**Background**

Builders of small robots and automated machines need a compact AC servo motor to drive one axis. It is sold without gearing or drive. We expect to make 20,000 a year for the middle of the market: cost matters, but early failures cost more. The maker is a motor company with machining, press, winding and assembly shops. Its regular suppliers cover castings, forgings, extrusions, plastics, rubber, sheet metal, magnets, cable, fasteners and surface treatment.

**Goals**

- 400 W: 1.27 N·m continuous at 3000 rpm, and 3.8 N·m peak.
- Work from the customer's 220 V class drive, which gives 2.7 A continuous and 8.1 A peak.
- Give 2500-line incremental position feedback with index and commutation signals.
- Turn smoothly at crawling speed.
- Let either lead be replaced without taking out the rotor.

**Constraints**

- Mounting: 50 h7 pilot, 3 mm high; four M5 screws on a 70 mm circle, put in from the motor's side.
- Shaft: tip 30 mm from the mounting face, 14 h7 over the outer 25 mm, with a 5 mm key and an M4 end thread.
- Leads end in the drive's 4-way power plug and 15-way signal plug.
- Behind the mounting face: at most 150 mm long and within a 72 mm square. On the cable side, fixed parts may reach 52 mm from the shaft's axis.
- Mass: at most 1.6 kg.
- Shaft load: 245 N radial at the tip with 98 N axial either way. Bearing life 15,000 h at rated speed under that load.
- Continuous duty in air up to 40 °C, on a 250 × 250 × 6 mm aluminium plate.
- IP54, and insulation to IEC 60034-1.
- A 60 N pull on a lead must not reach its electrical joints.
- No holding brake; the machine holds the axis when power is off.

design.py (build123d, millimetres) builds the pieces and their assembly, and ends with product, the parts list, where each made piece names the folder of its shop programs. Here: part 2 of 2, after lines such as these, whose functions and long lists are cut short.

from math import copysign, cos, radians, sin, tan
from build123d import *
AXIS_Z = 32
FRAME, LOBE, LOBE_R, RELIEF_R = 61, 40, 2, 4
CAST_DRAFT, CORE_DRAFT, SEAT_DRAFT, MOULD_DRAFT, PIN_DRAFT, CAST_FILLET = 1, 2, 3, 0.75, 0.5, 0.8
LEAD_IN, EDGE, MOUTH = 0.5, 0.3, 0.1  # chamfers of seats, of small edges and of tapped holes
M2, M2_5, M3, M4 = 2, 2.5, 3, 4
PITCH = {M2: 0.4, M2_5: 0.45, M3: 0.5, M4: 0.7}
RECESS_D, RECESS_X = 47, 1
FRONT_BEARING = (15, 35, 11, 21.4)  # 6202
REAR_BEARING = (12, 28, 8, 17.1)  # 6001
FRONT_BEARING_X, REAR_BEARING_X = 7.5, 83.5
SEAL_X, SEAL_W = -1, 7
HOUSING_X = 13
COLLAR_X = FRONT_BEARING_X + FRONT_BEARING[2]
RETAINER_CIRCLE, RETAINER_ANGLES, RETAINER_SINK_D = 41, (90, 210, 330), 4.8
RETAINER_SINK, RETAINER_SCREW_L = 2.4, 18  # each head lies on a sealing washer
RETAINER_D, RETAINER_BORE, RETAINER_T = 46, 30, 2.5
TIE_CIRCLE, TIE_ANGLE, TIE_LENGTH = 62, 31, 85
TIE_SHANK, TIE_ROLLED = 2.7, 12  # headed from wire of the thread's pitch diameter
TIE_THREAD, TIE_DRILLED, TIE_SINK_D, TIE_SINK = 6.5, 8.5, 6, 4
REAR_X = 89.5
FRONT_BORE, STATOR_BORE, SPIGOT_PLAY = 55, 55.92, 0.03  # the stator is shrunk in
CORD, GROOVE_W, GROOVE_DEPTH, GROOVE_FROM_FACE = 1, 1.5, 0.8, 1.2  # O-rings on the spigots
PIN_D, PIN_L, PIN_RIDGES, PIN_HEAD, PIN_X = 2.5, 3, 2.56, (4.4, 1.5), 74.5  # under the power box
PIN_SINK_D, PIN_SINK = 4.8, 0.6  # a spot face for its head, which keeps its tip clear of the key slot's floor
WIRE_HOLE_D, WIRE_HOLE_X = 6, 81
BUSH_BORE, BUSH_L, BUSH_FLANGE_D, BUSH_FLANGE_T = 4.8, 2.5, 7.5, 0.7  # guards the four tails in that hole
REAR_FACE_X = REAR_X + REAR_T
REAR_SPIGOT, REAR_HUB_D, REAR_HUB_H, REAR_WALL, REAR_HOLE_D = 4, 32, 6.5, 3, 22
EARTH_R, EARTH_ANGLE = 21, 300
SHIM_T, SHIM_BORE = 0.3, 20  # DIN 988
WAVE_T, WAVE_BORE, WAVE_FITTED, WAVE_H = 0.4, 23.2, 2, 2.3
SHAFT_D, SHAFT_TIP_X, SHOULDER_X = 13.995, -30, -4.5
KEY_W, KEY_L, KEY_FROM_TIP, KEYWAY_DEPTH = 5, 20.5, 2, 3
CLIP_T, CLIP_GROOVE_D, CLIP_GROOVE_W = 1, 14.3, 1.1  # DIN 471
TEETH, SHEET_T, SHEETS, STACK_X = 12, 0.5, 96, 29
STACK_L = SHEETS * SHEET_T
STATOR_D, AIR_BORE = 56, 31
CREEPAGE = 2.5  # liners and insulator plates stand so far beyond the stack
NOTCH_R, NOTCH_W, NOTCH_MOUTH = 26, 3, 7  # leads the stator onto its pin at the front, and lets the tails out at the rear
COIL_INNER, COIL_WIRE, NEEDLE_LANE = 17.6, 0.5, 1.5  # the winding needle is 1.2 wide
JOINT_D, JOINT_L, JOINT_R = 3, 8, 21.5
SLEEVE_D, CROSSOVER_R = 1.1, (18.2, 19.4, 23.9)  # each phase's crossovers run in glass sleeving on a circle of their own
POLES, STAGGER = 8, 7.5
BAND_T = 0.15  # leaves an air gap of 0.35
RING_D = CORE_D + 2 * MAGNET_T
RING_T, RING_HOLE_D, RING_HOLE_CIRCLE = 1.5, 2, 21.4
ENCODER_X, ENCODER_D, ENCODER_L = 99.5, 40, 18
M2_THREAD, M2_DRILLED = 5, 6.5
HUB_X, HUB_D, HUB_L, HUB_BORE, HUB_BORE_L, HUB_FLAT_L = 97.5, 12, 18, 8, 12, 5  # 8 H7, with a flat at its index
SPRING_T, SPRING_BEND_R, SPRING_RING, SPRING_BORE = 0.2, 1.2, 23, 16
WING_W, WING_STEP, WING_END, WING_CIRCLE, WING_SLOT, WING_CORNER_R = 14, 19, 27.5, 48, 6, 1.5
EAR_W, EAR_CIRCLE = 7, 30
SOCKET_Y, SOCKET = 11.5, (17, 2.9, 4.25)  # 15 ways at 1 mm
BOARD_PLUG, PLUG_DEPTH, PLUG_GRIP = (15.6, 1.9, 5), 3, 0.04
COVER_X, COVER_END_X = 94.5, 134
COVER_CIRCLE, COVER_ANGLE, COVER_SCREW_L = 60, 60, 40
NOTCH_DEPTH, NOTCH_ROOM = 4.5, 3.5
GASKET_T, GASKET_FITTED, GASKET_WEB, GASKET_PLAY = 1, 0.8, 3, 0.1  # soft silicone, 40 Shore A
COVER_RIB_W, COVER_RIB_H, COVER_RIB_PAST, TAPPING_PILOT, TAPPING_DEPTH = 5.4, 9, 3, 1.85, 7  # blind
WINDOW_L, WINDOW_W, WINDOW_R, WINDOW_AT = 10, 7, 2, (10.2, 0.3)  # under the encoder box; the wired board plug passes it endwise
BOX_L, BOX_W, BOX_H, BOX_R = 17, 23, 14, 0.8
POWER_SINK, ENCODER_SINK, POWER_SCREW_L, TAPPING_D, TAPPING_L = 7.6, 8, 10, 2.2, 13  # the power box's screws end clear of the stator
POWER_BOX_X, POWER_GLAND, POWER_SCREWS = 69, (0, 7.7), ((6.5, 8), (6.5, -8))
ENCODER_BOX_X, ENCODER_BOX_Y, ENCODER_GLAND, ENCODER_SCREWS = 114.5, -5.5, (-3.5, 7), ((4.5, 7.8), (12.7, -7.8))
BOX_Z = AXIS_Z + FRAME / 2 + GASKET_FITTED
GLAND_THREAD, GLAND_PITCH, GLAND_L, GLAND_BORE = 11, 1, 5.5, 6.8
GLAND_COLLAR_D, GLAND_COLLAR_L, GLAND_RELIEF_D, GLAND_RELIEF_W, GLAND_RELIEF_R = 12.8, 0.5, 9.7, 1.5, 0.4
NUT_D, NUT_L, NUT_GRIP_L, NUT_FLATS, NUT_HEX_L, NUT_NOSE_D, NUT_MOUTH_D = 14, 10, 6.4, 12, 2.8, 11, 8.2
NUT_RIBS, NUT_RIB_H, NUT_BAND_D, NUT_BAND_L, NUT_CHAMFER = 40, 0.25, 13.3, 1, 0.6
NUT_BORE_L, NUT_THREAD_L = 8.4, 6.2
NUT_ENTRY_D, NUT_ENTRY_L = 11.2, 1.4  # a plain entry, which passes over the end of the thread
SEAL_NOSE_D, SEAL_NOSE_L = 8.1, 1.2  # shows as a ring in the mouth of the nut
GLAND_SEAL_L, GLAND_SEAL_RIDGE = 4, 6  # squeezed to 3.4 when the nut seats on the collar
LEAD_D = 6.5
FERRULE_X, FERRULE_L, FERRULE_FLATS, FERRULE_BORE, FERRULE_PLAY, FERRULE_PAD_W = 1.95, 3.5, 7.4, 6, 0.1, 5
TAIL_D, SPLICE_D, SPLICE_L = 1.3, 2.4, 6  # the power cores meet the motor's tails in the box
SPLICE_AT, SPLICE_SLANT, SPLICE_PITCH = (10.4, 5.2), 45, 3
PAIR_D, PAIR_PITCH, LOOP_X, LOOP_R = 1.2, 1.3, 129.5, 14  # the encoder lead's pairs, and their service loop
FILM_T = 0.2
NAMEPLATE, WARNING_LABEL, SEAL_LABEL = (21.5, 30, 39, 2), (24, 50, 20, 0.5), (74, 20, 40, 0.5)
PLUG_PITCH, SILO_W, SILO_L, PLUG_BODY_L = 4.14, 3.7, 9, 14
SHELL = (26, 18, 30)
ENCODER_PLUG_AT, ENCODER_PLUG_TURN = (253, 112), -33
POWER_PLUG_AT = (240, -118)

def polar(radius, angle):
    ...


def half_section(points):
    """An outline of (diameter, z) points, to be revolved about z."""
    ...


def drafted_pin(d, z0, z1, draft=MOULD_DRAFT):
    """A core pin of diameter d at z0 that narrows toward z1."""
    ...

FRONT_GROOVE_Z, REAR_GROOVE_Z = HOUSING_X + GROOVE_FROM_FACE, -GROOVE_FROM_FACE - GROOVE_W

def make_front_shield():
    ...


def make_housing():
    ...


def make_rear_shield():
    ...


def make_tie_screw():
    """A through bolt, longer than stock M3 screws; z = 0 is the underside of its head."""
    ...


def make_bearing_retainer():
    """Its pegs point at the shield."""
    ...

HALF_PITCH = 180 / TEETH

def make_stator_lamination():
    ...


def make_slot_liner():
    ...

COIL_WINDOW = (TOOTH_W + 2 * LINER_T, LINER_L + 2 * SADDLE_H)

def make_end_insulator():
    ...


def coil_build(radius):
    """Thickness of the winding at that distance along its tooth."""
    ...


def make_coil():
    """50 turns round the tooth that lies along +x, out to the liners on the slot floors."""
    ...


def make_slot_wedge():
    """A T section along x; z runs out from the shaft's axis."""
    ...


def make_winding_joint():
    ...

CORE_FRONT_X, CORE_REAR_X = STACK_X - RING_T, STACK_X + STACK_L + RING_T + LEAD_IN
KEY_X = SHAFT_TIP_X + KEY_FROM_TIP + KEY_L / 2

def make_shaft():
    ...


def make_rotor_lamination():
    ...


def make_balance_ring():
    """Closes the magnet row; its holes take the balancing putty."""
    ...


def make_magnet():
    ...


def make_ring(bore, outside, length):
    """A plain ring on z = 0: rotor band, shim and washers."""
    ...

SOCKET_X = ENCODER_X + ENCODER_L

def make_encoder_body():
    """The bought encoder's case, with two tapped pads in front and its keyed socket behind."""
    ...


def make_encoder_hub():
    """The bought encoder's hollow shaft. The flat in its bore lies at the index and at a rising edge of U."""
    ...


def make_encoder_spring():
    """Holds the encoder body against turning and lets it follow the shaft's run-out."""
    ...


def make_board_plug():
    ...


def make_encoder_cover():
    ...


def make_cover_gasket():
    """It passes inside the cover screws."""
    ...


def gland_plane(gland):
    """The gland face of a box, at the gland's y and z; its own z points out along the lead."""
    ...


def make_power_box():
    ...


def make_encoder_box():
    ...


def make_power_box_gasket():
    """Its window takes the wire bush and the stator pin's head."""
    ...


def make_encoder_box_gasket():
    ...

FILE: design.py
def gland_nut_moulding():
    """z = 0 is the open end. The bore is moulded at the tap's core size."""
    ribs = [polar(NUT_D / 2 - NUT_RIB_H * (k % 2), k * 180 / NUT_RIBS) for k in range(2 * NUT_RIBS)]
    with BuildPart() as nut:
        with BuildSketch():
            Polygon(*ribs, align=None)
        extrude(amount=NUT_GRIP_L - NUT_BAND_L, taper=MOULD_DRAFT)
        add(drafted_pin(NUT_BAND_D, NUT_GRIP_L - NUT_BAND_L, NUT_GRIP_L))
        top, corners = NUT_GRIP_L + NUT_HEX_L, NUT_BAND_D - 0.1
        with BuildPart():
            with BuildSketch(Plane.XY.offset(NUT_GRIP_L)):
                RegularPolygon(NUT_FLATS / 2, 6, major_radius=False)
            extrude(amount=NUT_HEX_L, taper=MOULD_DRAFT)
            revolve(half_section([(0, NUT_GRIP_L), (corners, NUT_GRIP_L), (corners - 0.1, top - NUT_CHAMFER), (NUT_FLATS - 0.4, top), (0, top)]),
                    Axis.Z, mode=Mode.INTERSECT)
        revolve(half_section([(0, top), (NUT_NOSE_D, top), (NUT_NOSE_D - 2 * NUT_CHAMFER, NUT_L), (0, NUT_L)]), Axis.Z)
        add(drafted_pin(GLAND_THREAD - GLAND_PITCH + 0.1, 0, NUT_BORE_L), mode=Mode.SUBTRACT)
        add(drafted_pin(NUT_ENTRY_D, 0, NUT_ENTRY_L), mode=Mode.SUBTRACT)
        Hole(NUT_MOUTH_D / 2, NUT_L)
    return nut.part


def make_gland_nut():
    with BuildPart() as nut:
        add(gland_nut_moulding())
        Hole(GLAND_THREAD / 2, NUT_THREAD_L)
    return nut.part


def make_gland_seal():
    """The nut squeezes it endwise, and it closes on the lead."""
    outside, tip = GLAND_THREAD - GLAND_PITCH - 0.1, GLAND_SEAL_L + SEAL_NOSE_L
    with BuildPart() as seal:
        revolve(half_section([(LEAD_D, 0), (outside, 0), (outside, GLAND_SEAL_L - EDGE), (outside - 2 * EDGE, GLAND_SEAL_L), (SEAL_NOSE_D, GLAND_SEAL_L),
                              (SEAL_NOSE_D, tip - EDGE), (SEAL_NOSE_D - 2 * EDGE, tip), (LEAD_D, tip), (LEAD_D, GLAND_SEAL_L),
                              (GLAND_SEAL_RIDGE, GLAND_SEAL_L / 2)]), Axis.Z)
    return seal.part


def label(size):
    with BuildPart() as film:
        with BuildSketch():
            RectangleRounded(*size[1:], align=(Align.MIN, Align.CENTER))
        extrude(amount=FILM_T)
    return film.part


def make_nameplate():
    return label(NAMEPLATE)


def make_warning_label():
    return label(WARNING_LABEL)


def make_seal_label():
    return label(SEAL_LABEL)


# ---------------------------------------------------------------- standard parts

def ball_track(bearing, play=0.0):
    """The ring that the balls sweep."""
    bore, outside, width, _ = bearing
    with BuildPart() as track:
        with Locations((0, 0, width / 2)):
            Torus((bore + outside) / 4, 0.29 * (outside - bore) / 2 + play)
    return track.part


def make_inner_ring(bearing):
    bore, _, width, land = bearing
    with BuildPart() as ring:
        revolve(half_section([(bore + 0.6, 0), (land, 0), (land, width), (bore + 0.6, width), (bore, width - 0.3), (bore, 0.3)]), Axis.Z)
        add(ball_track(bearing, 0.02), mode=Mode.SUBTRACT)
    return ring.part


def make_outer_ring(bearing):
    """With balls, cage and both shields."""
    bore, outside, width, land = bearing
    inner, rim = land + 0.4, outside - (land - bore) * 0.75
    with BuildPart() as ring:
        revolve(half_section([(inner, 0.3), (rim, 0.3), (rim, 0), (outside - 0.6, 0), (outside, 0.3), (outside, width - 0.3), (outside - 0.6, width),
                              (rim, width), (rim, width - 0.3), (inner, width - 0.3)]), Axis.Z)
        add(ball_track(bearing))
    return ring.part


def make_shaft_seal():
    """Closed side out, with a dust lip at the face and the sprung lip inside."""
    bore, outside = FRONT_BEARING[0] - 0.3, FRONT_BEARING[1] + 0.1
    with BuildPart() as seal:
        revolve(half_section([(bore + 0.2, 0.3), (17, 0.5), (21, 0.5), (22, 0), (outside, 0), (outside, SEAL_W), (32, SEAL_W), (32, 2), (20, 2),
                              (20, 5.8), (16.5, 6), (bore, 4.8), (16.5, 2.5), (16.5, 1.5), (bore + 0.2, 0.9)]), Axis.Z)
        fillet(seal.edges().filter_by(GeomType.CIRCLE).group_by(Axis.Z)[0].sort_by(SortBy.RADIUS)[-1], 1)
    return seal.part


def make_o_ring(bore):
    with BuildPart() as ring:
        Torus((bore + CORD) / 2, CORD / 2)
    return ring.part


def make_circlip():
    with BuildPart() as clip:
        with BuildSketch():
            with Locations((-0.4, 0)):
                Circle(CLIP_GROOVE_D / 2 + 1.8)
            with PolarLocations(9, 2, -16, 32, endpoint=True):
                Circle(1.8)
                Circle(0.85, mode=Mode.SUBTRACT)
            Circle(CLIP_GROOVE_D / 2, mode=Mode.SUBTRACT)
            Rectangle(FRONT_BEARING[0], 1.6, align=(Align.MIN, Align.CENTER), mode=Mode.SUBTRACT)
        extrude(amount=CLIP_T)
    return clip.part


def make_wave_washer():
    """Three waves."""
    rise = (WAVE_H - WAVE_T) / 2
    with BuildPart() as washer:
        for start in (0, 180):
            rims = [Edge.make_spline([Vector(*polar(d / 2, a), rise * (1 + cos(radians(3 * a)))) for a in range(start, start + 181, 10)],
                                     tangents=[Vector(*polar(1, a + 90)) for a in (start, start + 180)])
                    for d in (WAVE_BORE, REAR_BEARING[1] - 0.4)]
            extrude(Face.make_surface_from_curves(*rims), amount=WAVE_T, dir=(0, 0, 1))
    return washer.part


def make_key():
    with BuildPart() as key:
        with BuildSketch():
            SlotOverall(KEY_L - 0.5, KEY_W)
        extrude(amount=KEY_W)
        chamfer(key.edges().filter_by(Plane.XY), 0.25)
    return key.part


def shank(size, length):
    return [(0, -length), (0.77 * size, -length), (size, -length + 0.12 * size)]


def make_cap_screw(size, length):
    """ISO 4762."""
    head, key = {M2_5: (4.5, 2), M3: (5.5, 2.5)}[size]
    with BuildPart() as screw:
        revolve(half_section([*shank(size, length), (size, 0), (head, 0), (head, 0.9 * size), (head - 0.5, size), (0, size)]), Axis.Z)
        with BuildSketch(Plane.XY.offset(size)):
            RegularPolygon(key / 2, 6, major_radius=False)
        extrude(amount=-0.55 * size, mode=Mode.SUBTRACT)
    return screw.part


def cross_recess(size, z):
    with BuildSketch(Plane.XY.offset(z)) as cross:
        Rectangle(size, size / 4)
        Rectangle(size / 4, size)
    return cross.sketch


def make_pan_screw(size, length, tapping=False):
    """ISO 7045, or a thread-forming screw with a point."""
    head, high = {M2: (4, 1.6), TAPPING_D: (4.2, 1.83), M3: (5.6, 2.4)}[size]
    tip = [(0, -length), (0.2 * size, -length), (size, -length + 0.8 * size)] if tapping else shank(size, length)
    with BuildPart() as screw:
        revolve(half_section([*tip, (size, 0), (head, 0), (head, 0.45 * high), (0.85 * head, 0.8 * high), (0.58 * head, high), (0, high)]), Axis.Z)
        extrude(cross_recess(size, high), amount=-0.55 * high, mode=Mode.SUBTRACT)
    return screw.part


def make_cheese_screw(size, length):
    """ISO 7048."""
    head, high = {M2_5: (4.5, 1.8)}[size]
    with BuildPart() as screw:
        revolve(half_section([*shank(size, length), (size, 0), (head, 0), (head - 0.2, high - 0.2), (head - 0.6, high), (0, high)]), Axis.Z)
        extrude(cross_recess(size, high), amount=-0.6 * high, mode=Mode.SUBTRACT)
    return screw.part


LUG_T, LUG_L, TOOTHED_T = 0.6, 10, 0.4
WASHER_BORE, WASHER_D, TIE_SEAL_D, WASHER_T = 3.2, 6, 5.5, 0.5
RETAINER_SEAL = (2.6, 4.5, WASHER_T)


def make_stator_pin():
    """ISO 8746, drawn over its ridges; z = 0 is the underside of its head."""
    head, high = PIN_HEAD
    with BuildPart() as pin:
        revolve(half_section([(0, -PIN_L), (PIN_D - 2 * EDGE, -PIN_L), (PIN_RIDGES, EDGE - PIN_L), (PIN_RIDGES, 0), (head, 0), (head, high), (0, high)]), Axis.Z)
        fillet(pin.edges().group_by(Axis.Z)[-1], 0.9 * high)
    return pin.part


def make_lead_ferrule():
    """As crimped, along x, with a flat on top."""
    with BuildPart() as ferrule:
        with BuildSketch(Plane.YZ):
            RegularPolygon(FERRULE_FLATS / 2, 6, major_radius=False)
            Circle(FERRULE_BORE / 2, mode=Mode.SUBTRACT)
        extrude(amount=FERRULE_L)
    return ferrule.part


def make_lead_splice():
    with BuildPart() as splice:
        Cylinder(SPLICE_D / 2, SPLICE_L, rotation=(0, 90, 0))
        chamfer(splice.edges().filter_by(GeomType.CIRCLE), EDGE)
        Cylinder(TAIL_D / 2, SPLICE_L, rotation=(0, 90, 0), mode=Mode.SUBTRACT)
    return splice.part


def make_wire_bush():
    """z = 0 is the underside of its flange."""
    outside = WIRE_HOLE_D - 0.1
    with BuildPart() as bush:
        revolve(half_section([(BUSH_BORE, -BUSH_L), (outside - 2 * EDGE, -BUSH_L), (outside, EDGE - BUSH_L), (outside, 0), (BUSH_FLANGE_D, 0),
                              (BUSH_FLANGE_D, BUSH_FLANGE_T), (BUSH_BORE + 2 * EDGE, BUSH_FLANGE_T), (BUSH_BORE, BUSH_FLANGE_T - EDGE)]), Axis.Z)
    return bush.part


def make_earth_lug():
    with BuildPart() as lug:
        with BuildSketch():
            Circle(2.8)
            Rectangle(LUG_L - 3, 3, align=(Align.MIN, Align.CENTER))
            Circle(1.6, mode=Mode.SUBTRACT)
        extrude(amount=LUG_T)
        with BuildSketch(Plane.YZ.offset(LUG_L)):
            with Locations((0, 1.5)):
                Circle(1.6)
        extrude(amount=-5)
    return lug.part


def make_toothed_washer():
    with BuildPart() as washer:
        with BuildSketch():
            Circle(3)
            Circle(1.6, mode=Mode.SUBTRACT)
            with PolarLocations(3, 8):
                Rectangle(1.4, 0.8, mode=Mode.SUBTRACT)
        extrude(amount=TOOTHED_T)
    return washer.part


def make_lead_plug(columns, rows):
    """Contact silos from z = 0, the body behind them, and a latch on one side."""
    with BuildPart() as plug:
        with BuildSketch():
            with GridLocations(PLUG_PITCH, PLUG_PITCH, columns, rows):
                RectangleRounded(SILO_W, SILO_W, 0.6)
                Circle(1.2, mode=Mode.SUBTRACT)
        extrude(amount=SILO_L)
        with Locations((0, 0, SILO_L)):
            Box(columns * PLUG_PITCH + 1.5, rows * PLUG_PITCH + 1.5, PLUG_BODY_L, align=(Align.CENTER, Align.CENTER, Align.MIN))
        side = (columns * PLUG_PITCH + 1.5) / 2
        with BuildSketch(Plane.XZ):
            Polygon((side, SILO_L), (side, SILO_L + 2), (side + 1.6, SILO_L + 2), (side + 1.6, 2), (side + 0.2, 3.5), (side + 0.6, SILO_L), align=None)
        extrude(amount=1.7, both=True)
    return plug.part


def make_plug_shell():
    """Cable clamp that closes over the back of the encoder plug."""
    high, wide, long = SHELL
    with BuildPart() as shell:
        with BuildSketch():
            RectangleRounded(wide, high, 1.5)
        extrude(amount=long * 0.6)
        with BuildSketch(Plane.XY.offset(long * 0.6)):
            RectangleRounded(wide, high, 1.5)
        with BuildSketch(Plane.XY.offset(long)):
            RectangleRounded(12, 14, 3)
        loft()
        Box(3 * PLUG_PITCH + 1.5, 5 * PLUG_PITCH + 1.5, PLUG_BODY_L - 2, align=(Align.CENTER, Align.CENTER, Align.MIN), mode=Mode.SUBTRACT)
        Hole(LEAD_D / 2)
    return shell.part


# ---------------------------------------------------------------- places

def on_axis(x, angle=0, radius=0, forward=False):
    """A place x behind the flange face, 'radius' out at 'angle' from +y toward the top; its z points to the rear, or forward."""
    return Plane((x, 0, AXIS_Z), x_dir=(0, 1, 0), z_dir=(1, 0, 0)).location * Rot(0, 0, angle) * Pos(radius, 0, 0) * Rot(180 * forward, 0, 0)


def point(x, radius=0, angle=0):
    y, z = polar(radius, angle)
    return Vector(x, y, AXIS_Z + z)


def around(angle, way=1):
    """The direction along a circle about the shaft."""
    return Vector(0, *polar(way, angle + 90))


def wire(d, finish, *stations):
    return {"d": d, "finish": finish, "through": [["frame", [round(v, 2) for v in at], [round(v, 3) for v in Vector(way).normalized()]] for at, way in stations]}


def lead(points, first, last):
    """A jacketed lead through the points."""
    ways = [first, *[Vector(b) - Vector(a) for a, b in zip(points, points[2:])], last]
    return wire(LEAD_D, "black rubber", *zip(points, ways))


def copies(name, count):
    return [f"{name}-{k + 1}" for k in range(count)]


def one_by_one(names, way, travel):
    return [{"put": [name], "from": way, "travel": travel} for name in names]


if __name__ == "__main__":
    FRONT, REAR, UP, DOWN = [-1, 0, 0], [1, 0, 0], [0, 0, 1], [0, 0, -1]
    TOOTH_ANGLES = [k * 360 / TEETH for k in range(TEETH)]
    MAGNET_PLACES = [(STACK_X + row * STACK_L / 2, k * 360 / POLES + (row - 0.5) * STAGGER) for row in (0, 1) for k in range(POLES)]
    TIE_ANGLES, COVER_ANGLES = [TIE_ANGLE + 90 * k for k in range(4)], [COVER_ANGLE + 90 * k for k in range(4)]
    # Teeth of each phase in the order of its series winding; the last of each goes to the star point
    PHASES = {"U": (6, 3, 0, 9), "V": (1, 4, 7, 10), "W": (5, 2, 11, 8)}
    JOINT_TEETH = [teeth[0] for teeth in PHASES.values()] + [PHASES["U"][-1]]
    STACK_MIDDLE_X, NOTCH_X = STACK_X + STACK_L / 2, COVER_END_X - NOTCH_DEPTH

    def on_coils(radius, d):
        """The x of something round that lies on the rear coil ends."""
        return STACK_MIDDLE_X + COIL_WINDOW[1] / 2 + coil_build(radius) + d / 2 / cos(radians(HALF_PITCH))

    JOINT_X = on_coils(JOINT_R, JOINT_D)

    power_box = Pos(POWER_BOX_X, 0, BOX_Z)
    encoder_box = Pos(ENCODER_BOX_X, ENCODER_BOX_Y, BOX_Z)
    glands = [power_box * gland_plane(POWER_GLAND).location, encoder_box * gland_plane(ENCODER_GLAND).location]
    earth_lug = on_axis(REAR_X - TOOTHED_T, EARTH_ANGLE, EARTH_R, forward=True) * Rot(0, 0, -100)
    # Splices of U, W, V and earth: to which side, and in the upper or the lower pair
    SPLICE_PLACES = [(-1, 1), (-1, -1), (1, -1), (1, 1)]
    splices = [power_box * Pos(SPLICE_AT[0], 0, SPLICE_AT[1]) * Rot(0, SPLICE_SLANT, 0) * Pos(0, side * SPLICE_PITCH / 2, rank * SPLICE_PITCH / 2)
               for side, rank in SPLICE_PLACES]
    encoder_plug = Pos(*ENCODER_PLUG_AT, SHELL[0] / 2) * Rot(0, 0, ENCODER_PLUG_TURN) * Plane.YZ.location
    power_plug = Pos(*POWER_PLUG_AT, PLUG_PITCH + 0.75) * Rot(0, 0, -90) * Rot(0, -90, 0)

    stator_sheet, rotor_sheet, liner, coil, magnet = make_stator_lamination(), make_rotor_lamination(), make_slot_liner(), make_coil(), make_magnet()
    insulator, joint, balance_ring, nut, gland_seal = make_end_insulator(), make_winding_joint(), make_balance_ring(), make_gland_nut(), make_gland_seal()
    wedge, splice, ferrule, washer = make_slot_wedge(), make_lead_splice(), make_lead_ferrule(), make_ring(WASHER_BORE, WASHER_D, WASHER_T)
    tie_screw, cover_screw, box_screw = make_tie_screw(), make_cap_screw(M3, COVER_SCREW_L), make_cap_screw(M2_5, POWER_SCREW_L)
    short_screw, tapping_screw, toothed_washer = make_pan_screw(M3, 6), make_pan_screw(TAPPING_D, TAPPING_L, tapping=True), make_toothed_washer()
    retainer_screw, retainer_seal, tie_seal = make_cheese_screw(M2_5, RETAINER_SCREW_L), make_ring(*RETAINER_SEAL), make_ring(WASHER_BORE, TIE_SEAL_D, WASHER_T)

    assembly = Compound(children=[
        on_axis(HOUSING_X) * make_housing(),  # Housing-1
        on_axis(0) * make_front_shield(),  # Front shield-1
        on_axis(REAR_X) * make_rear_shield(),  # Rear shield-1
        on_axis(FRONT_GROOVE_Z + GROOVE_W / 2) * make_o_ring(FRONT_BORE - 2 * CORD),  # Front O-ring-1
        on_axis(REAR_X + REAR_GROOVE_Z + GROOVE_W / 2) * make_o_ring(STATOR_D - 2 * CORD),  # Rear O-ring-1
        *[on_axis(REAR_FACE_X - TIE_SINK, a, TIE_CIRCLE / 2) * tie_seal for a in TIE_ANGLES],  # Tie seal
        *[on_axis(REAR_FACE_X - TIE_SINK + WASHER_T, a, TIE_CIRCLE / 2) * tie_screw for a in TIE_ANGLES],  # Tie screw
        *[on_axis(STACK_X + k * SHEET_T) * stator_sheet for k in range(SHEETS)],  # Stator lamination
        Pos(PIN_X, 0, AXIS_Z + FRAME / 2 - PIN_SINK) * make_stator_pin(),  # Stator pin-1
        *[on_axis(STACK_X - CREEPAGE, a + HALF_PITCH) * liner for a in TOOTH_ANGLES],  # Slot liner
        on_axis(STACK_X, 180, forward=True) * insulator,  # End insulator-1
        on_axis(STACK_X + STACK_L) * insulator,  # End insulator-2
        *[on_axis(STACK_MIDDLE_X, a) * coil for a in TOOTH_ANGLES],  # Coil
        *[on_axis(STACK_MIDDLE_X, a + HALF_PITCH) * Rot(0, 90, 0) * wedge for a in TOOTH_ANGLES],  # Slot wedge
        *[on_axis(JOINT_X, TOOTH_ANGLES[k], JOINT_R) * joint for k in JOINT_TEETH],  # Winding joint
        on_axis(0) * make_shaft(),  # Shaft-1
        Location((KEY_X, SHAFT_D / 2 - KEYWAY_DEPTH, AXIS_Z), (-90, 0, 0)) * make_key(),  # Key-1
        *[on_axis(STACK_MIDDLE_X, forward=front) * Pos(0, 0, k * SHEET_T) * rotor_sheet for front in (True, False) for k in range(SHEETS // 2)],  # Rotor lamination
        *[on_axis(x) * balance_ring for x in (CORE_FRONT_X, STACK_X + STACK_L)],  # Balance ring
        *[on_axis(x, a) * magnet for x, a in MAGNET_PLACES],  # Magnet

        on_axis(CORE_FRONT_X) * make_ring(RING_D, RING_D + 2 * BAND_T, STACK_L + 2 * RING_T),  # Rotor band-1
        on_axis(FRONT_BEARING_X) * make_inner_ring(FRONT_BEARING),  # Front bearing inner ring-1
        on_axis(FRONT_BEARING_X) * make_outer_ring(FRONT_BEARING),  # Front bearing outer ring-1
        on_axis(FRONT_BEARING_X - CLIP_T) * make_circlip(),  # Circlip-1
        on_axis(COLLAR_X + RETAINER_T, 180, forward=True) * make_bearing_retainer(),  # Bearing retainer-1
        *[on_axis(RECESS_X + RETAINER_SINK, a, RETAINER_CIRCLE / 2, forward=True) * retainer_seal for a in RETAINER_ANGLES],  # Retainer seal
        *[on_axis(RECESS_X + RETAINER_SINK - WASHER_T, a, RETAINER_CIRCLE / 2, forward=True) * retainer_screw for a in RETAINER_ANGLES],  # Retainer screw
        on_axis(SEAL_X) * make_shaft_seal(),  # Shaft seal-1
        on_axis(REAR_BEARING_X) * make_inner_ring(REAR_BEARING),  # Rear bearing inner ring-1
        on_axis(REAR_BEARING_X) * make_outer_ring(REAR_BEARING),  # Rear bearing outer ring-1
        on_axis(REAR_BEARING_X + REAR_BEARING[2]) * make_ring(SHIM_BORE, REAR_BEARING[1] - 0.2, SHIM_T),  # Shim-1
        on_axis(REAR_BEARING_X + REAR_BEARING[2] + SHIM_T) * make_wave_washer(),  # Wave washer-1
        on_axis(REAR_X, EARTH_ANGLE, EARTH_R, forward=True) * toothed_washer,  # Toothed washer-1
        earth_lug * make_earth_lug(),  # Earth lug-1
        earth_lug * Pos(0, 0, LUG_T) * short_screw,  # Earth screw-1
        on_axis(ENCODER_X) * make_encoder_body(),  # Encoder body-1
        on_axis(HUB_X) * make_encoder_hub(),  # Encoder hub-1
        on_axis(HUB_X + HUB_L) * toothed_washer,  # Toothed washer-2
        on_axis(HUB_X + HUB_L + TOOTHED_T) * make_cap_screw(M3, 12),  # Centre screw-1
        on_axis(SOCKET_X + SOCKET[2] - PLUG_DEPTH) * Pos(0, SOCKET_Y) * make_board_plug(),  # Board plug-1
        on_axis(REAR_FACE_X) * make_encoder_spring(),  # Encoder spring-1
        *[on_axis(ENCODER_X - SPRING_T, a, EAR_CIRCLE / 2, forward=True) * make_pan_screw(M2, 4) for a in (90, 270)],  # Ear screw
        *[on_axis(REAR_FACE_X + SPRING_T, a, WING_CIRCLE / 2) * short_screw for a in (0, 180)],  # Wing screw
        on_axis(REAR_FACE_X) * make_cover_gasket(),  # Cover gasket-1
        on_axis(COVER_X) * make_encoder_cover(),  # Encoder cover-1
        *[on_axis(NOTCH_X, a, COVER_CIRCLE / 2) * washer for a in COVER_ANGLES],  # Cover washer
        *[on_axis(NOTCH_X + WASHER_T, a, COVER_CIRCLE / 2) * cover_screw for a in COVER_ANGLES],  # Cover screw
        Pos(WIRE_HOLE_X, 0, AXIS_Z + FRAME / 2) * make_wire_bush(),  # Wire bush-1
        power_box * Pos(0, 0, -GASKET_FITTED) * make_power_box_gasket(),  # Power box gasket-1
        *[place * splice for place in splices],  # Lead splice
        *[box * Pos(FERRULE_X, *gland) * ferrule for box, gland in ((power_box, POWER_GLAND), (encoder_box, ENCODER_GLAND))],  # Lead ferrule
        power_box * make_power_box(),  # Power box-1
        *[power_box * Pos(x, y, BOX_H - POWER_SINK) * box_screw for x, y in POWER_SCREWS],  # Power box screw
        encoder_box * Pos(0, 0, -GASKET_FITTED) * make_encoder_box_gasket(),  # Encoder box gasket-1
        encoder_box * make_encoder_box(),  # Encoder box-1
        *[encoder_box * Pos(x, y, BOX_H - ENCODER_SINK) * tapping_screw for x, y in ENCODER_SCREWS],  # Encoder box screw
        *[gland * Pos(0, 0, GLAND_L) * gland_seal for gland in glands],  # Gland seal
        *[gland * Pos(0, 0, GLAND_COLLAR_L) * Rot(0, 0, 30) * nut for gland in glands],  # Gland nut
        Pos(NAMEPLATE[0], 0, AXIS_Z + FRAME / 2) * make_nameplate(),  # Nameplate-1
        Location((WARNING_LABEL[0], -FRAME / 2, AXIS_Z), (90, 0, 0)) * make_warning_label(),  # Warning label-1
        Location((SEAL_LABEL[0], 0, AXIS_Z - FRAME / 2), (180, 0, 0)) * make_seal_label(),  # Seal label-1
        power_plug * make_lead_plug(2, 2),  # Power plug-1
        encoder_plug * make_lead_plug(3, 5),  # Encoder plug-1
        encoder_plug * Pos(0, 0, SILO_L + 2) * make_plug_shell(),  # Plug shell-1
    ])

    # The two leads, from their boxes to their plugs
    power_end = (power_box * Pos(FERRULE_X + FERRULE_L, *POWER_GLAND)).position
    encoder_end = (encoder_box * Pos(FERRULE_X + FERRULE_L, *ENCODER_GLAND)).position
    shell_end = (encoder_plug * Pos(0, 0, SILO_L + PLUG_BODY_L)).position
    shell_way = Vector(*polar(1, ENCODER_PLUG_TURN))
    power_lead = lead([power_end, (POWER_BOX_X - NUT_L - 1, 0, power_end.Z), (49, 0, 74), (41, 0, 80.5), (34.8, 1, 90), (32.4, 2, 102.5), (35, 4, 114),
                       (44, 7, 124), (60, 11, 128.5), (75, 14, 125), (94, 18, 112), (119, 22, 91.5), (145, 26, 70.5), (170, 29, 52), (196, 31, 37),
                       (222, 22, 19), (238, -5, 7), (240, -50, 5), (power_plug * Pos(0, 0, SILO_L + PLUG_BODY_L)).position], FRONT, (0, -1, 0))
    encoder_lead = lead([encoder_end, (ENCODER_BOX_X - NUT_L - 1, encoder_end.Y, encoder_end.Z), (95.5, -9, 73.5), (86.5, -9, 81.5), (78, -9, 92), (73.5, -9, 104),
                         (75, -8, 116), (81.5, -6, 124.5), (91.5, -3, 130), (125, 8, 143), (175, 22, 140), (245, 40, 105), (305, 50, 76), (330, 54, 60),
                         (338, 57, 41), (331, 61.5, 21), shell_end + shell_way * 50, shell_end + shell_way * 22, shell_end], FRONT, -shell_way)
    cables = [power_lead, encoder_lead]

    # Power cores: from the jacket to their splices. From there the motor's own PTFE tails go down through the bush and the notch in the
    # insulator's fence, and round behind the coils to their joints and to the earth lug
    slant = Vector(1, 0, 0).rotate(Axis.Y, SPLICE_SLANT)

    def power_core(k, finish, *rest):
        (side, rank), splice_at, half = SPLICE_PLACES[k], splices[k].position, TAIL_D / 2 + 0.1
        x, y, spread = WIRE_HOLE_X + 0.5 + half * rank, half * side, half * side * (2 - rank)
        return [wire(TAIL_D, finish, (power_end + Vector(0, y, half * rank), REAR), (splice_at - slant * SPLICE_L / 2, slant), (splice_at, slant)),
                wire(TAIL_D, finish, (splice_at, slant), (splice_at + slant * SPLICE_L / 2, slant), ((x, y, AXIS_Z + FRAME / 2 - 1), DOWN),
                     ((REAR_X - REAR_SPIGOT - 1.2, spread, AXIS_Z + NOTCH_R - 0.5), (1, 0.3 * side, -0.6)), *rest)]

    def joint_end(tooth, way):
        angle = TOOTH_ANGLES[tooth]
        return point(JOINT_X, JOINT_R, angle) + around(angle, way * JOINT_L / 2)

    def behind_coils(way, *angles):
        return [(point(REAR_X - 2, JOINT_R + 1, a), around(a, way)) for a in angles]

    lug_end = (earth_lug * Pos(LUG_L, 0, 1.5)).position
    cables += [
        *power_core(0, "red plastic", *behind_coils(1, 112, 157), (joint_end(6, -1), around(180) + Vector(FRONT))),
        *power_core(1, "blue plastic", (point(JOINT_X + 1.2, JOINT_R + 1, 114), around(114)), (joint_end(5, -1), around(150))),
        *power_core(2, "yellow plastic", (point(JOINT_X + 1.2, JOINT_R + 1, 66), around(66, -1)), (joint_end(1, 1), around(30, -1))),
        *power_core(3, "green plastic", *behind_coils(-1, 68, 30, -5), (lug_end, (earth_lug * Pos(0, 0, 1.5)).position - lug_end)),
    ]

    # Winding: from each joint through the four coils of its phase to the star point; all wire outside the coils is sleeved
    SLEEVING = "#e6d9a8 plastic"

    def coil_to_joint(tooth, joint_tooth, way):
        angle, own = TOOTH_ANGLES[joint_tooth], tooth == joint_tooth
        flank = angle + way * (HALF_PITCH - 3 if own else HALF_PITCH + 6)
        return wire(SLEEVE_D, SLEEVING, (point(JOINT_X - 4, JOINT_R, flank), around(angle, way * own) + Vector(REAR)),
                    (joint_end(joint_tooth, way), around(angle, -way)))

    for radius, teeth in zip(CROSSOVER_R, PHASES.values()):
        x = on_coils(radius, SLEEVE_D) + 0.05
        cables.append(coil_to_joint(teeth[0], teeth[0], -1 if teeth[0] == 1 else 1))
        for start, end in zip(teeth, teeth[1:]):
            a, turn = TOOTH_ANGLES[start], 1 if (end - start) % TEETH == 3 else -1
            cables.append(wire(SLEEVE_D, SLEEVING, *[(point(x, radius, a + turn * da), around(a + turn * da, turn)) for da in (3, 30, 60, 87)]))
        cables.append(coil_to_joint(teeth[-1], JOINT_TEETH[-1], 1 if teeth[-1] > JOINT_TEETH[-1] else -1))
    # Encoder pairs: supply, A, B, Z, U, V, W and the screen's drain. Their loop lets the cover come off before the board plug is pulled
    plug_x, window_x = SOCKET_X + SOCKET[2] - PLUG_DEPTH + BOARD_PLUG[2], ENCODER_BOX_X + WINDOW_AT[0] + 0.8
    for k, colour in enumerate(("red", "blue", "green", "yellow", "brown", "grey", "white", "black")):
        across, rank = PAIR_PITCH * (1.5 - k // 2), PAIR_PITCH * (k % 2 - 0.5)
        loop = [(point(LOOP_X + rank, LOOP_R - across, a), around(a)) for a in (170, 225, 280, 335)]
        cables.append(wire(PAIR_D, colour + " plastic", (encoder_end + Vector(0, across, rank), REAR),
                           ((window_x + 1.5 + rank, ENCODER_BOX_Y + across, AXIS_Z + FRAME / 2 - 1), DOWN),
                           ((window_x + 1.5 + rank, ENCODER_BOX_Y + across, AXIS_Z + FRAME / 2 - COVER_RIB_H), DOWN), *loop,
                           ((plug_x, 2 * (k - 3.5), AXIS_Z + SOCKET_Y), FRONT)))

    stator_sheets, rotor_sheets = copies("Stator lamination", SHEETS), copies("Rotor lamination", SHEETS)
    coils, liners, wedges, magnets = copies("Coil", TEETH), copies("Slot liner", TEETH), copies("Slot wedge", TEETH), copies("Magnet", 2 * POLES)
    packs = {"front pack": rotor_sheets[:SHEETS // 2], "rear pack": rotor_sheets[SHEETS // 2:]}
    ENCODER = "hollow-shaft servo encoder 40 mm with preloaded bearings, 8 mm D bore, 2500 lines, ABZ and 8-pole UVW, RS-422, 5 V 250 mA, 100 C"
    BLACK, PAINT, NYLON = "#1c1c1c plastic", "#161616 paint", "PA6-GF30 V0"

    def made(name, material, finish, **more):
        return {name: {"folder": name.lower().replace(" ", "_"), "material": material, "finish": finish, **more}}

    def bearing(name, number, inner_grams, outer_grams):
        return {f"{name} inner ring": {"bought": f"BEARING {number}", "grams": inner_grams}, f"{name} outer ring": {"bought": f"BEARING {number}", "grams": outer_grams}}

    product = {
        "name": "AC servo motor 60 frame, 400 W",
        "yearly": 20000,
        "pieces": {
            **made("Housing", "aluminium 6063-T6", PAINT),
            **made("Front shield", "aluminium A380", "aluminium", inside=PAINT),  # painted black, and bright only where it is turned
            **made("Rear shield", "aluminium A380", PAINT),
            **made("Tie screw", "bolt steel 23MnB4", "blackened steel",
                   threads=[{"male": True, "d": M3, "pitch": PITCH[M3], "from": [0, 0, -TIE_LENGTH], "to": [0, 0, TIE_ROLLED - TIE_LENGTH]}]),
            **made("Bearing retainer", "steel DC01", "zinc steel"),
            **made("Shaft", "steel C45", "steel"),
            # Both laminations are silicon steel with an insulating phosphate coat
            **made("Stator lamination", "electrical steel M400-50A", "steel"),
            **made("Rotor lamination", "electrical steel M400-50A", "steel"),
            **made("Slot liner", "PET", "white plastic"),  # class F DMD slot paper, a polyester film between polyester mats
            **made("Slot wedge", NYLON, "#e8dfc4 plastic"),
            **made("End insulator", NYLON, "#e8dfc4 plastic"),
            **made("Balance ring", "aluminium 5052-H32", "aluminium"),
            **made("Encoder spring", "stainless spring steel 301", "stainless steel"),
            **made("Encoder cover", NYLON, BLACK),
            **made("Power box", NYLON, BLACK, threads=[{"male": True, "d": GLAND_THREAD, "pitch": GLAND_PITCH, "from": [-GLAND_L, *POWER_GLAND],
                                                        "to": [-GLAND_COLLAR_L - GLAND_RELIEF_W, *POWER_GLAND]}]),
            **made("Encoder box", NYLON, BLACK, threads=[{"male": True, "d": GLAND_THREAD, "pitch": GLAND_PITCH, "from": [-GLAND_L, *ENCODER_GLAND],
                                                          "to": [-GLAND_COLLAR_L - GLAND_RELIEF_W, *ENCODER_GLAND]}]),
            **made("Gland nut", NYLON, BLACK, threads=[{"male": False, "d": GLAND_THREAD, "pitch": GLAND_PITCH, "from": [0, 0, NUT_ENTRY_L],
                                                        "to": [0, 0, NUT_THREAD_L]}]),
            **made("Gland seal", "rubber VMQ", "black rubber"),
            **made("Cover gasket", "rubber VMQ", "black rubber"),
            **made("Power box gasket", "rubber VMQ", "black rubber"),
            **made("Encoder box gasket", "rubber VMQ", "black rubber"),
            **made("Nameplate", "PET", "#c9ced4 plastic"),
            **made("Warning label", "PET", "white plastic"),
            **made("Seal label", "PET", "#e8823c plastic"),
            # Coils and band are wound in place by the maker, who buys only the wire and the yarn
            "Coil": {"bought": f"enamelled copper wire {COIL_WIRE} mm class F, wound to a coil of 50 turns", "material": "copper", "finish": "copper", "grams": 11.1},
            "Rotor band": {"bought": "aramid yarn in epoxy, wound 0.15 thick", "material": "aramid", "finish": "#c9a93a plastic", "grams": 0.9},
            "Winding joint": {"bought": "crimp splice 1 mm2 in a glass braid sleeve", "material": "copper", "finish": SLEEVING, "grams": 0.3},
            "Lead splice": {"bought": "crimp splice 1 mm2 in a heat-shrink sleeve 600 V 125 C", "material": "copper", "finish": "black plastic", "grams": 0.2},
            "Lead ferrule": {"bought": "brass crimp ferrule for a 6.5 mm jacket", "material": "brass C260", "finish": "brass"},
            "Magnet": {"bought": "NdFeB N45SH arc magnet 9.8 x 3 x 24, nickel plated", "material": "NdFeB", "finish": "nickel", "grams": 4.6},
            **bearing("Front bearing", 6202, 12, 33),
            **bearing("Rear bearing", 6001, 6, 16),
            "Encoder body": {"bought": ENCODER, "material": "aluminium", "finish": "aluminium", "grams": 38,
                             "threads": [{"male": False, "d": M2, "pitch": PITCH[M2], "from": [0, y, 0], "to": [0, y, M2_THREAD]} for y in (EAR_CIRCLE / 2, -EAR_CIRCLE / 2)]},
            "Encoder hub": {"bought": ENCODER, "material": "stainless steel", "finish": "stainless steel", "grams": 12},
            "Shaft seal": {"bought": "rotary shaft seal TC 15x35x7 FKM", "material": "rubber FKM", "finish": "black rubber", "grams": 7},
            "Front O-ring": {"bought": "ORING 53x1", "material": "rubber FKM"},
            "Rear O-ring": {"bought": "ORING 54x1", "material": "rubber FKM"},
            "Circlip": {"bought": "circlip DIN 471 15x1", "material": "spring steel", "finish": "blackened steel", "flexible": True},
            "Shim": {"bought": "shim ring DIN 988 20x28x0.3", "material": "spring steel", "finish": "steel"},
            "Wave washer": {"bought": "wave spring washer for a 28 mm bearing seat, 2.8 free, 60 N at 2", "material": "spring steel", "finish": "blackened steel",
                            "flexible": True},
            "Stator pin": {"bought": "grooved pin with round head ISO 8746 2.5x3", "material": "steel", "finish": "zinc steel"},
            "Retainer seal": {"bought": "annealed copper sealing washer 2.6 x 4.5 x 0.5", "material": "copper", "finish": "copper"},
            "Tie seal": {"bought": "annealed copper sealing washer 3.2 x 5.5 x 0.5", "material": "copper", "finish": "copper"},
            "Key": {"bought": "parallel key DIN 6885 A 5x5x20", "material": "steel C45", "finish": "steel"},
            "Board plug": {"bought": "keyed 15-way crimp plug, 1 mm pitch, 105 C, mates with the encoder", "material": "PA6", "finish": "white plastic", "grams": 0.3},
            "Wire bush": {"bought": "nylon shoulder bush for a 6 mm hole", "material": "PA6", "finish": "white plastic"},
            "Earth lug": {"bought": "ring terminal M3 for 0.5 mm2 earth wire", "material": "copper", "finish": "tin"},
            "Toothed washer": {"bought": "toothed lock washer DIN 6797 A 3.2", "material": "spring steel", "finish": "zinc steel"},
            "Power plug": {"bought": "AMP 172167-1 4-way plug 600 V 9 A", "material": "PA6", "finish": "#f1efe2 plastic", "grams": 3},
            "Encoder plug": {"bought": "AMP 172171-1 15-way plug", "material": "PA6", "finish": "#f1efe2 plastic", "grams": 8},
            "Plug shell": {"bought": "cable clamp shell for the 15-way plug", "material": "PA6", "finish": BLACK, "grams": 6},  # two halves and their screws
            # Every screw that goes into metal is set with thread-locking sealant
            "Retainer screw": {"bought": "ISO 7048 cheese head screw M2.5x18", "material": "steel", "finish": "zinc steel",
                               "threads": [{"male": True, "d": M2_5, "pitch": PITCH[M2_5], "from": [0, 0, 0], "to": [0, 0, -RETAINER_SCREW_L]}]},
            "Earth screw": {"bought": "ISO7045 M3x6"},
            "Wing screw": {"bought": "ISO7045 M3x6"},
            "Ear screw": {"bought": "ISO7045 M2x4"},
            "Centre screw": {"bought": "ISO4762 M3x12"},
            "Cover screw": {"bought": "ISO4762 M3x40", "finish": "blackened steel"},
            "Cover washer": {"bought": "small washer ISO 7092 3.2 x 6 x 0.5", "material": "steel", "finish": "blackened steel"},
            "Power box screw": {"bought": "ISO4762 M2.5x10", "finish": "blackened steel"},
            "Encoder box screw": {"bought": "TAPPING 2.2x13", "finish": "blackened steel"},
        },
        "bodies": {
            "frame": ["Housing-1"],
            "rotor": ["Shaft-1", "Key-1", *rotor_sheets, *copies("Balance ring", 2), *magnets, "Rotor band-1", "Front bearing inner ring-1", "Circlip-1",
                      "Rear bearing inner ring-1", "Encoder hub-1", "Toothed washer-2", "Centre screw-1"],
        },
        "joins": [
            *[[a, b, "press"] for sheets in (stator_sheets, *packs.values()) for a, b in zip(sheets, sheets[1:])],  # interlocked by their dimples
            *[[sheet, "Housing-1", "press"] for sheet in stator_sheets],  # a shrink fit in the heated housing
            ["Stator pin-1", "Housing-1", "press"],
            *[[coil_copy, "End insulator-2", "glue"] for coil_copy in coils],  # impregnating varnish
            *[[liner_copy, coil_copy, "glue"] for liner_copy, coil_copy in zip(liners, coils)],
            *[[wedge_copy, liner_copy, "glue"] for wedge_copy, liner_copy in zip(wedges, liners)],
            ["End insulator-1", stator_sheets[0], "glue"], ["End insulator-2", stator_sheets[-1], "glue"],
            *[[joint_copy, coils[k], "tie"] for joint_copy, k in zip(copies("Winding joint", 4), JOINT_TEETH)],
            *[[sheet, "Shaft-1", "press"] for sheet in rotor_sheets + copies("Balance ring", 2)],
            *[[magnet_copy, "Rotor band-1", "glue"] for magnet_copy in magnets],  # the same epoxy bonds each magnet to the core
            *[["Rotor band-1", ring, "glue"] for ring in copies("Balance ring", 2)],
            ["Key-1", "Shaft-1", "press"], ["Front bearing inner ring-1", "Shaft-1", "press"], ["Rear bearing inner ring-1", "Shaft-1", "press"],
            ["Circlip-1", "Shaft-1", "snap"], ["Shaft seal-1", "Front shield-1", "press"],
            ["Board plug-1", "Encoder body-1", "press"],  # a friction lock that pulls apart by hand
            ["Nameplate-1", "Housing-1", "glue"], ["Warning label-1", "Housing-1", "glue"], ["Seal label-1", "Housing-1", "glue"],
            ["Plug shell-1", "Encoder plug-1", "clamp"],
        ],
        "joints": [{"name": "shaft", "type": "hinge", "on": "frame", "moves": "rotor", "at": [0, 0, AXIS_Z], "axis": [1, 0, 0]}],
        "drives": [{"joint": "shaft", "by": ["Coil-1", "Magnet-1"], "rated": 1.27, "peak": 3.8, "speed": 18000, "brake": False}],
        # Motor rail: an external drive feeds U, V and W (220 V class, 2.7 A rated, 8.1 A peak) and the earth through the 4-way plug, the power lead and
        # four splices in the power box.
        # Encoder rail: the same drive gives 5 V, up to 250 mA, through the 15-way plug and the encoder lead, and reads A, B, Z, U, V and W as RS-422 pairs.
        # Fuses and overload protection are in the drive, and the emergency stop cuts its supply. There is no brake, fan or temperature sensor.
        "cables": cables,
        # The sheets of the stator and of both rotor packs interlock in their dies; they are listed one by one
        "order": [
            # The wedges go in after winding, from the end without crossovers.
            # The three phase tails are crimped into the joints, and the stator is varnished
            {"group": "stator", "steps": [
                {"put": stator_sheets[:1]}, *one_by_one(stator_sheets[1:], REAR, 1),
                {"put": liners, "from": REAR, "travel": 55},
                {"put": ["End insulator-1"], "from": FRONT, "travel": 10}, {"put": ["End insulator-2"], "from": REAR, "travel": 10},
                {"put": coils, "in_place": "wound"},
                {"put": wedges, "from": FRONT, "travel": 60},
                {"put": copies("Winding joint", 4), "from": REAR, "travel": 10}]},
            *[{"group": name, "steps": [{"put": sheets[:1]}, *one_by_one(sheets[1:], way, 1)]} for (name, sheets), way in zip(packs.items(), (FRONT, REAR))],
            # Bearing and retainer are fitted to the open shield, in sight
            {"group": "front end", "steps": [
                {"put": ["Front shield-1"]},
                {"put": ["Front bearing inner ring-1", "Front bearing outer ring-1"], "from": REAR, "travel": 15},
                {"put": ["Bearing retainer-1"], "from": REAR, "travel": 10},
                {"put": copies("Retainer seal", 3), "from": FRONT, "travel": 10},
                {"put": copies("Retainer screw", 3), "from": FRONT, "travel": 25},
                {"put": ["Front O-ring-1"], "from": REAR, "travel": 15}]},
            # The front end is pressed on by a tube that bears on the inner ring, through the seal's seat
            {"group": "rotor", "steps": [
                {"put": ["Shaft-1"]},
                *one_by_one(["Balance ring-1", "@front pack"], REAR, 85), {"put": magnets[:POLES], "from": REAR, "travel": 85},
                {"put": ["@rear pack"], "from": REAR, "travel": 60}, {"put": magnets[POLES:], "from": REAR, "travel": 60},
                {"put": ["Balance ring-2"], "from": REAR, "travel": 40},
                {"put": ["Rotor band-1"], "in_place": "wound"},
                {"put": ["Rear bearing inner ring-1", "Rear bearing outer ring-1"], "from": REAR, "travel": 30},
                {"put": ["@front end"], "from": FRONT, "travel": 55},
                {"put": ["Circlip-1"], "from": FRONT, "travel": 40}]},
            # The earth lug comes with a long tail of its own
            {"group": "rear end", "steps": [
                {"put": ["Rear shield-1"]},
                *one_by_one(["Rear O-ring-1", "Wave washer-1", "Shim-1", "Toothed washer-1", "Earth lug-1", "Earth screw-1"], FRONT, 15)]},
            {"group": "encoder", "steps": [
                {"put": ["Encoder body-1", "Encoder hub-1"]},
                {"put": ["Encoder spring-1"], "from": FRONT, "travel": 15},
                {"put": copies("Ear screw", 2), "from": FRONT, "travel": 10}]},
            # The encoder lead is threaded through nut, seal and box before it gets its ferrule and its board plug.
            # The plug then passes endwise through the gasket and the cover's window
            {"group": "encoder lead", "steps": [
                {"put": ["Encoder box-1"]}, *one_by_one(["Gland seal-2", "Gland nut-2"], FRONT, 10), {"put": ["Lead ferrule-2"], "from": DOWN, "travel": 15}]},
            {"group": "cover", "steps": [
                {"put": ["Encoder cover-1"]}, *one_by_one(["Encoder box gasket-1", "@encoder lead"], UP, 20),
                {"put": copies("Encoder box screw", 2), "from": UP, "travel": 24}]},
            # The pin stands in the bore before the housing is warmed
            {"put": ["Housing-1"]},
            {"put": ["Stator pin-1"], "from": UP, "travel": 10},
            {"put": ["@stator"], "from": REAR, "travel": 70},
            {"put": ["Wire bush-1"], "from": UP, "travel": 10},
            {"put": ["@rotor"], "from": FRONT, "travel": 100},
            # The four loose tails are led out through the bush, and the earth tail is drawn up as the shield closes
            {"put": ["@rear end"], "from": REAR, "travel": 35},
            {"put": copies("Tie seal", 4), "from": REAR, "travel": 10},
            {"put": copies("Tie screw", 4), "from": REAR, "travel": 90},
            {"put": ["Shaft seal-1"], "from": FRONT, "travel": 40},
            {"put": ["Key-1"], "from": [0, 1, 0], "travel": 10},
            # Nut, seal and box wait further up the power lead while its ferrule is crimped and its cores are spliced to the tails, in the open
            *one_by_one(["Power box gasket-1", "Lead splice-2", "Lead splice-3", "Lead splice-1", "Lead splice-4", "Lead ferrule-1", "Power box-1"], UP, 20),
            {"put": copies("Power box screw", 2), "from": UP, "travel": 22},
            *one_by_one(["Gland seal-1", "Gland nut-1"], FRONT, 10),
            # Pin, key tabs and flat put the encoder's U edge at a pole. Phasing: direct current from U to V and W holds the rotor,
            # the encoder is trimmed in its wing slots until the index shows, and the wing screws are tightened
            {"put": ["@encoder"], "from": REAR, "travel": 20},
            *one_by_one(["Toothed washer-2", "Centre screw-1"], REAR, 22),
            {"put": copies("Wing screw", 2), "from": REAR, "travel": 35},
            *one_by_one(["Cover gasket-1", "Board plug-1", "@cover"], REAR, 40),
            {"put": copies("Cover washer", 4), "from": REAR, "travel": 10},
            {"put": copies("Cover screw", 4), "from": REAR, "travel": 46},
            {"put": ["Nameplate-1"], "from": UP, "travel": 20},
            {"put": ["Warning label-1"], "from": [0, -1, 0], "travel": 10},
            {"put": ["Seal label-1"], "from": DOWN, "travel": 10},
            {"put": ["Power plug-1", "Encoder plug-1"], "from": UP, "travel": 30},
            {"put": ["Plug shell-1"], "from": list(shell_way), "travel": 20},
        ],
        "show": [{"move": {"shaft": 90}, "seconds": 0.8}, {"move": {"shaft": 270}, "seconds": 0.8}, {"move": {"shaft": -90}, "seconds": 1.2},
                 {"move": {"shaft": 1440}, "seconds": 3.2, "steady": True}],
        "carries": [{"on": ["Shaft-1"], "newtons": 245}],
        "stands": False,
        "mounted": ["Front shield-1"],
        "spec": {
            "grams": 1330,
            "volts": 220, "watts": 400, "ip": 54,
            "mates": [["Front shield-1", "PCD 70"], ["Shaft-1", "M4"]],
            "loads": [{"joint": "shaft", "newton_metres": 3.8}, {"on": "Shaft-1", "newtons": 98, "way": [1, 0, 0], "at": [SHAFT_TIP_X, 0, AXIS_Z]}],
        },
    }
